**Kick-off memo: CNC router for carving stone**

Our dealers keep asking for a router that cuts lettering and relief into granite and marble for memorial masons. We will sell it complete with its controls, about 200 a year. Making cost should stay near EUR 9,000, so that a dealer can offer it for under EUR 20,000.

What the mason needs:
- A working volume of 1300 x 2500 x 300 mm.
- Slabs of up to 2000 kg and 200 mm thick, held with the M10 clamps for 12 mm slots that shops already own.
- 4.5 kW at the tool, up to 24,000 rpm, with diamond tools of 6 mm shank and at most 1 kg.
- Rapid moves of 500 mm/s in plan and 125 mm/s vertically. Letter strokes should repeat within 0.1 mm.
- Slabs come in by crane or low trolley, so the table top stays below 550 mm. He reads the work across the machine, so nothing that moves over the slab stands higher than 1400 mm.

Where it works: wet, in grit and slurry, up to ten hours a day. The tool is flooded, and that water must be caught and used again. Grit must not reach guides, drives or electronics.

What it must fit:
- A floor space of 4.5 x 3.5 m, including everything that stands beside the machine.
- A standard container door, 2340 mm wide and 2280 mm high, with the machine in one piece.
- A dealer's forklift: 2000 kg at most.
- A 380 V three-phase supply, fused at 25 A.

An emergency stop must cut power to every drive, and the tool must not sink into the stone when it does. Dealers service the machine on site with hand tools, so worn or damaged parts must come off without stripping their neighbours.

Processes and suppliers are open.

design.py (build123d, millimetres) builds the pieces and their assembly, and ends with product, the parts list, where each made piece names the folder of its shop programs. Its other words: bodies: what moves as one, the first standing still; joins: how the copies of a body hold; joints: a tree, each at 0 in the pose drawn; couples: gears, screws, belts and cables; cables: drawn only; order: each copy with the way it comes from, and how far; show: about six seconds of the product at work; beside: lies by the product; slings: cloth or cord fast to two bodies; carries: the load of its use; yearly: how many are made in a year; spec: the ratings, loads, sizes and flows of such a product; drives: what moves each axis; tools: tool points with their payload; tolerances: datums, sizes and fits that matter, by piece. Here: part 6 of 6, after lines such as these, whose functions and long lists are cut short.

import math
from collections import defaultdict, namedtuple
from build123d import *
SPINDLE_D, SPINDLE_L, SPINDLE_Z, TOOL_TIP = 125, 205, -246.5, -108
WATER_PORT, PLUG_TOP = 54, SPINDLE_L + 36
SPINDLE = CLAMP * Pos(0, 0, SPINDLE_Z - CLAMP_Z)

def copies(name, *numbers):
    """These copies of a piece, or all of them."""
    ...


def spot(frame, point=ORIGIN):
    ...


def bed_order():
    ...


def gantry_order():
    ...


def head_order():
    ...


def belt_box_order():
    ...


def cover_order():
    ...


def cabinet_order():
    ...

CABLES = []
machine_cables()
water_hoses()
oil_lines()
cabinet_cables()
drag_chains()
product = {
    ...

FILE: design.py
    "tools": [{"on": "Carving bit-1", "at": spot(SPINDLE, (0, 0, TOOL_TIP)), "payload_kg": 1}],
    "slings": [
        *([c, "bed", "gantry"] for c in copies("Y front bellows") + copies("Y rear bellows")),
        *([c, "gantry", "carriage"] for c in copies("X bellows")),
        *([c, "carriage", "slide"] for c in ("Z bellows-1", "Lower Z bellows-1")),
    ],
    # Rails: 380 V three-phase 25 A from the mains lead (5 x 4 mm2) through the lockable 32 A isolator, the 25 A breaker and the 30 A filter; 21 A on the fullest phase.
    #   Behind the contactor, 380 V 13 A to the inverter and, by its own 6 A breaker, 60 V 25 A from the transformer, through a 6.3 A fuse to each stepper driver.
    #   230 V 4 A behind the residual-current device for computer, monitor, pump, cooler and control supply;
    #   24 V 5 A from that for safety relay, interface board, switches, brake, both relays and both fans.
    # Earth: from the isolator's terminal to the studs of cabinet, mounting plate, doors and hatch, and on by trunk and chains to bed, tray, gantry, hood and spindle.
    # Every lead runs unbroken from the cabinet to its plug, and has a lane of its own in the drag chains.
    # Spindle, 9 A: inverter (13 A), 4 x 2.5 mm2 shielded, through the trunk, both drag chains, the hood and the loop to its plug.
    #   The board sets its speed by 0-10 V and reads the inverter's fault contact; the spindle relay's dry contact starts it.
    # Y left and Y right motors, 6 A: drivers 1 and 2 (7.2 A), 4 x 1.5 mm2, by the Y chain and the grommet into the left upright; the right one on through the beam.
    # X and Z motors, 6 A: drivers 3 and 4, 4 x 1.5 mm2, on by the X chain to the hood. The steppers run open loop: there are no encoders.
    # Z brake, 24 V 0.85 A: the board's brake output, in the head lead, 8 x 0.5 mm2. It opens only while the safety relay and all four drivers' alarm outputs are closed.
    # Four home switches, 24 V 10 mA: the board's optocoupler inputs, 3 x 0.34 mm2 on Y and the head lead on X and Z. Those of X and Y are the limits at both ends.
    # Pump, 230 V 1.2 A: the pump relay. Cooler, 230 V 0.5 A: the terminal row; its flow contact is an input of the board. Fans, 24 V 0.5 and 1.3 A: the control supply.
    # Emergency stop and stop button: the safety relay, which drops the contactor (drivers and inverter) and the brake; the start button resets it.
    # Water: 1 bar drives 3 l/min to the spindle and back through 18 m of 10 x 7 hose; the pump floods the tool with 5 l/min through 10 m of 12 x 9.
    "cables": CABLES,
    "order": bed_order() + gantry_order() + head_order() + belt_box_order() + cover_order() + cabinet_order(),
    "show": [
        {"move": {"x": -250, "y": -700, "z": 150, "spindle": 1440}, "seconds": 1.4, "steady": True},
        {"move": {"x": -450, "y": -1400, "z": -20, "spindle": 2880}, "seconds": 1.4, "steady": True},
        {"move": {"z": -40, "spindle": 3240}, "seconds": 0.3},
        {"move": {"x": 380, "spindle": 5040}, "seconds": 1.7, "steady": True},
        {"move": {"y": -1150, "z": -25, "spindle": 5580}, "seconds": 0.5, "steady": True},
        {"move": {"x": -100, "z": -40, "spindle": 6660}, "seconds": 1.1, "steady": True},
        {"move": {"x": 0, "y": -850, "z": 40, "spindle": 7560}, "seconds": 1},
    ],
    "beside": ["Water tank-1", "Water cooler-1"],
    "carries": [{"on": copies("Facing strip"), "newtons": 19600}],  # a slab of two tonnes
    "spec": {
        "grams": 1450000,
        "volts": 380,
        "watts": 7000,
        "flows": [
            {"of": "water", "bar": 1, "in": spot(SPINDLE, (-WATER_PORT, 0, SPINDLE_L + 17)), "out": spot(SPINDLE, (WATER_PORT, 0, SPINDLE_L + 17)), "bore": 6},
        ],
    },
}
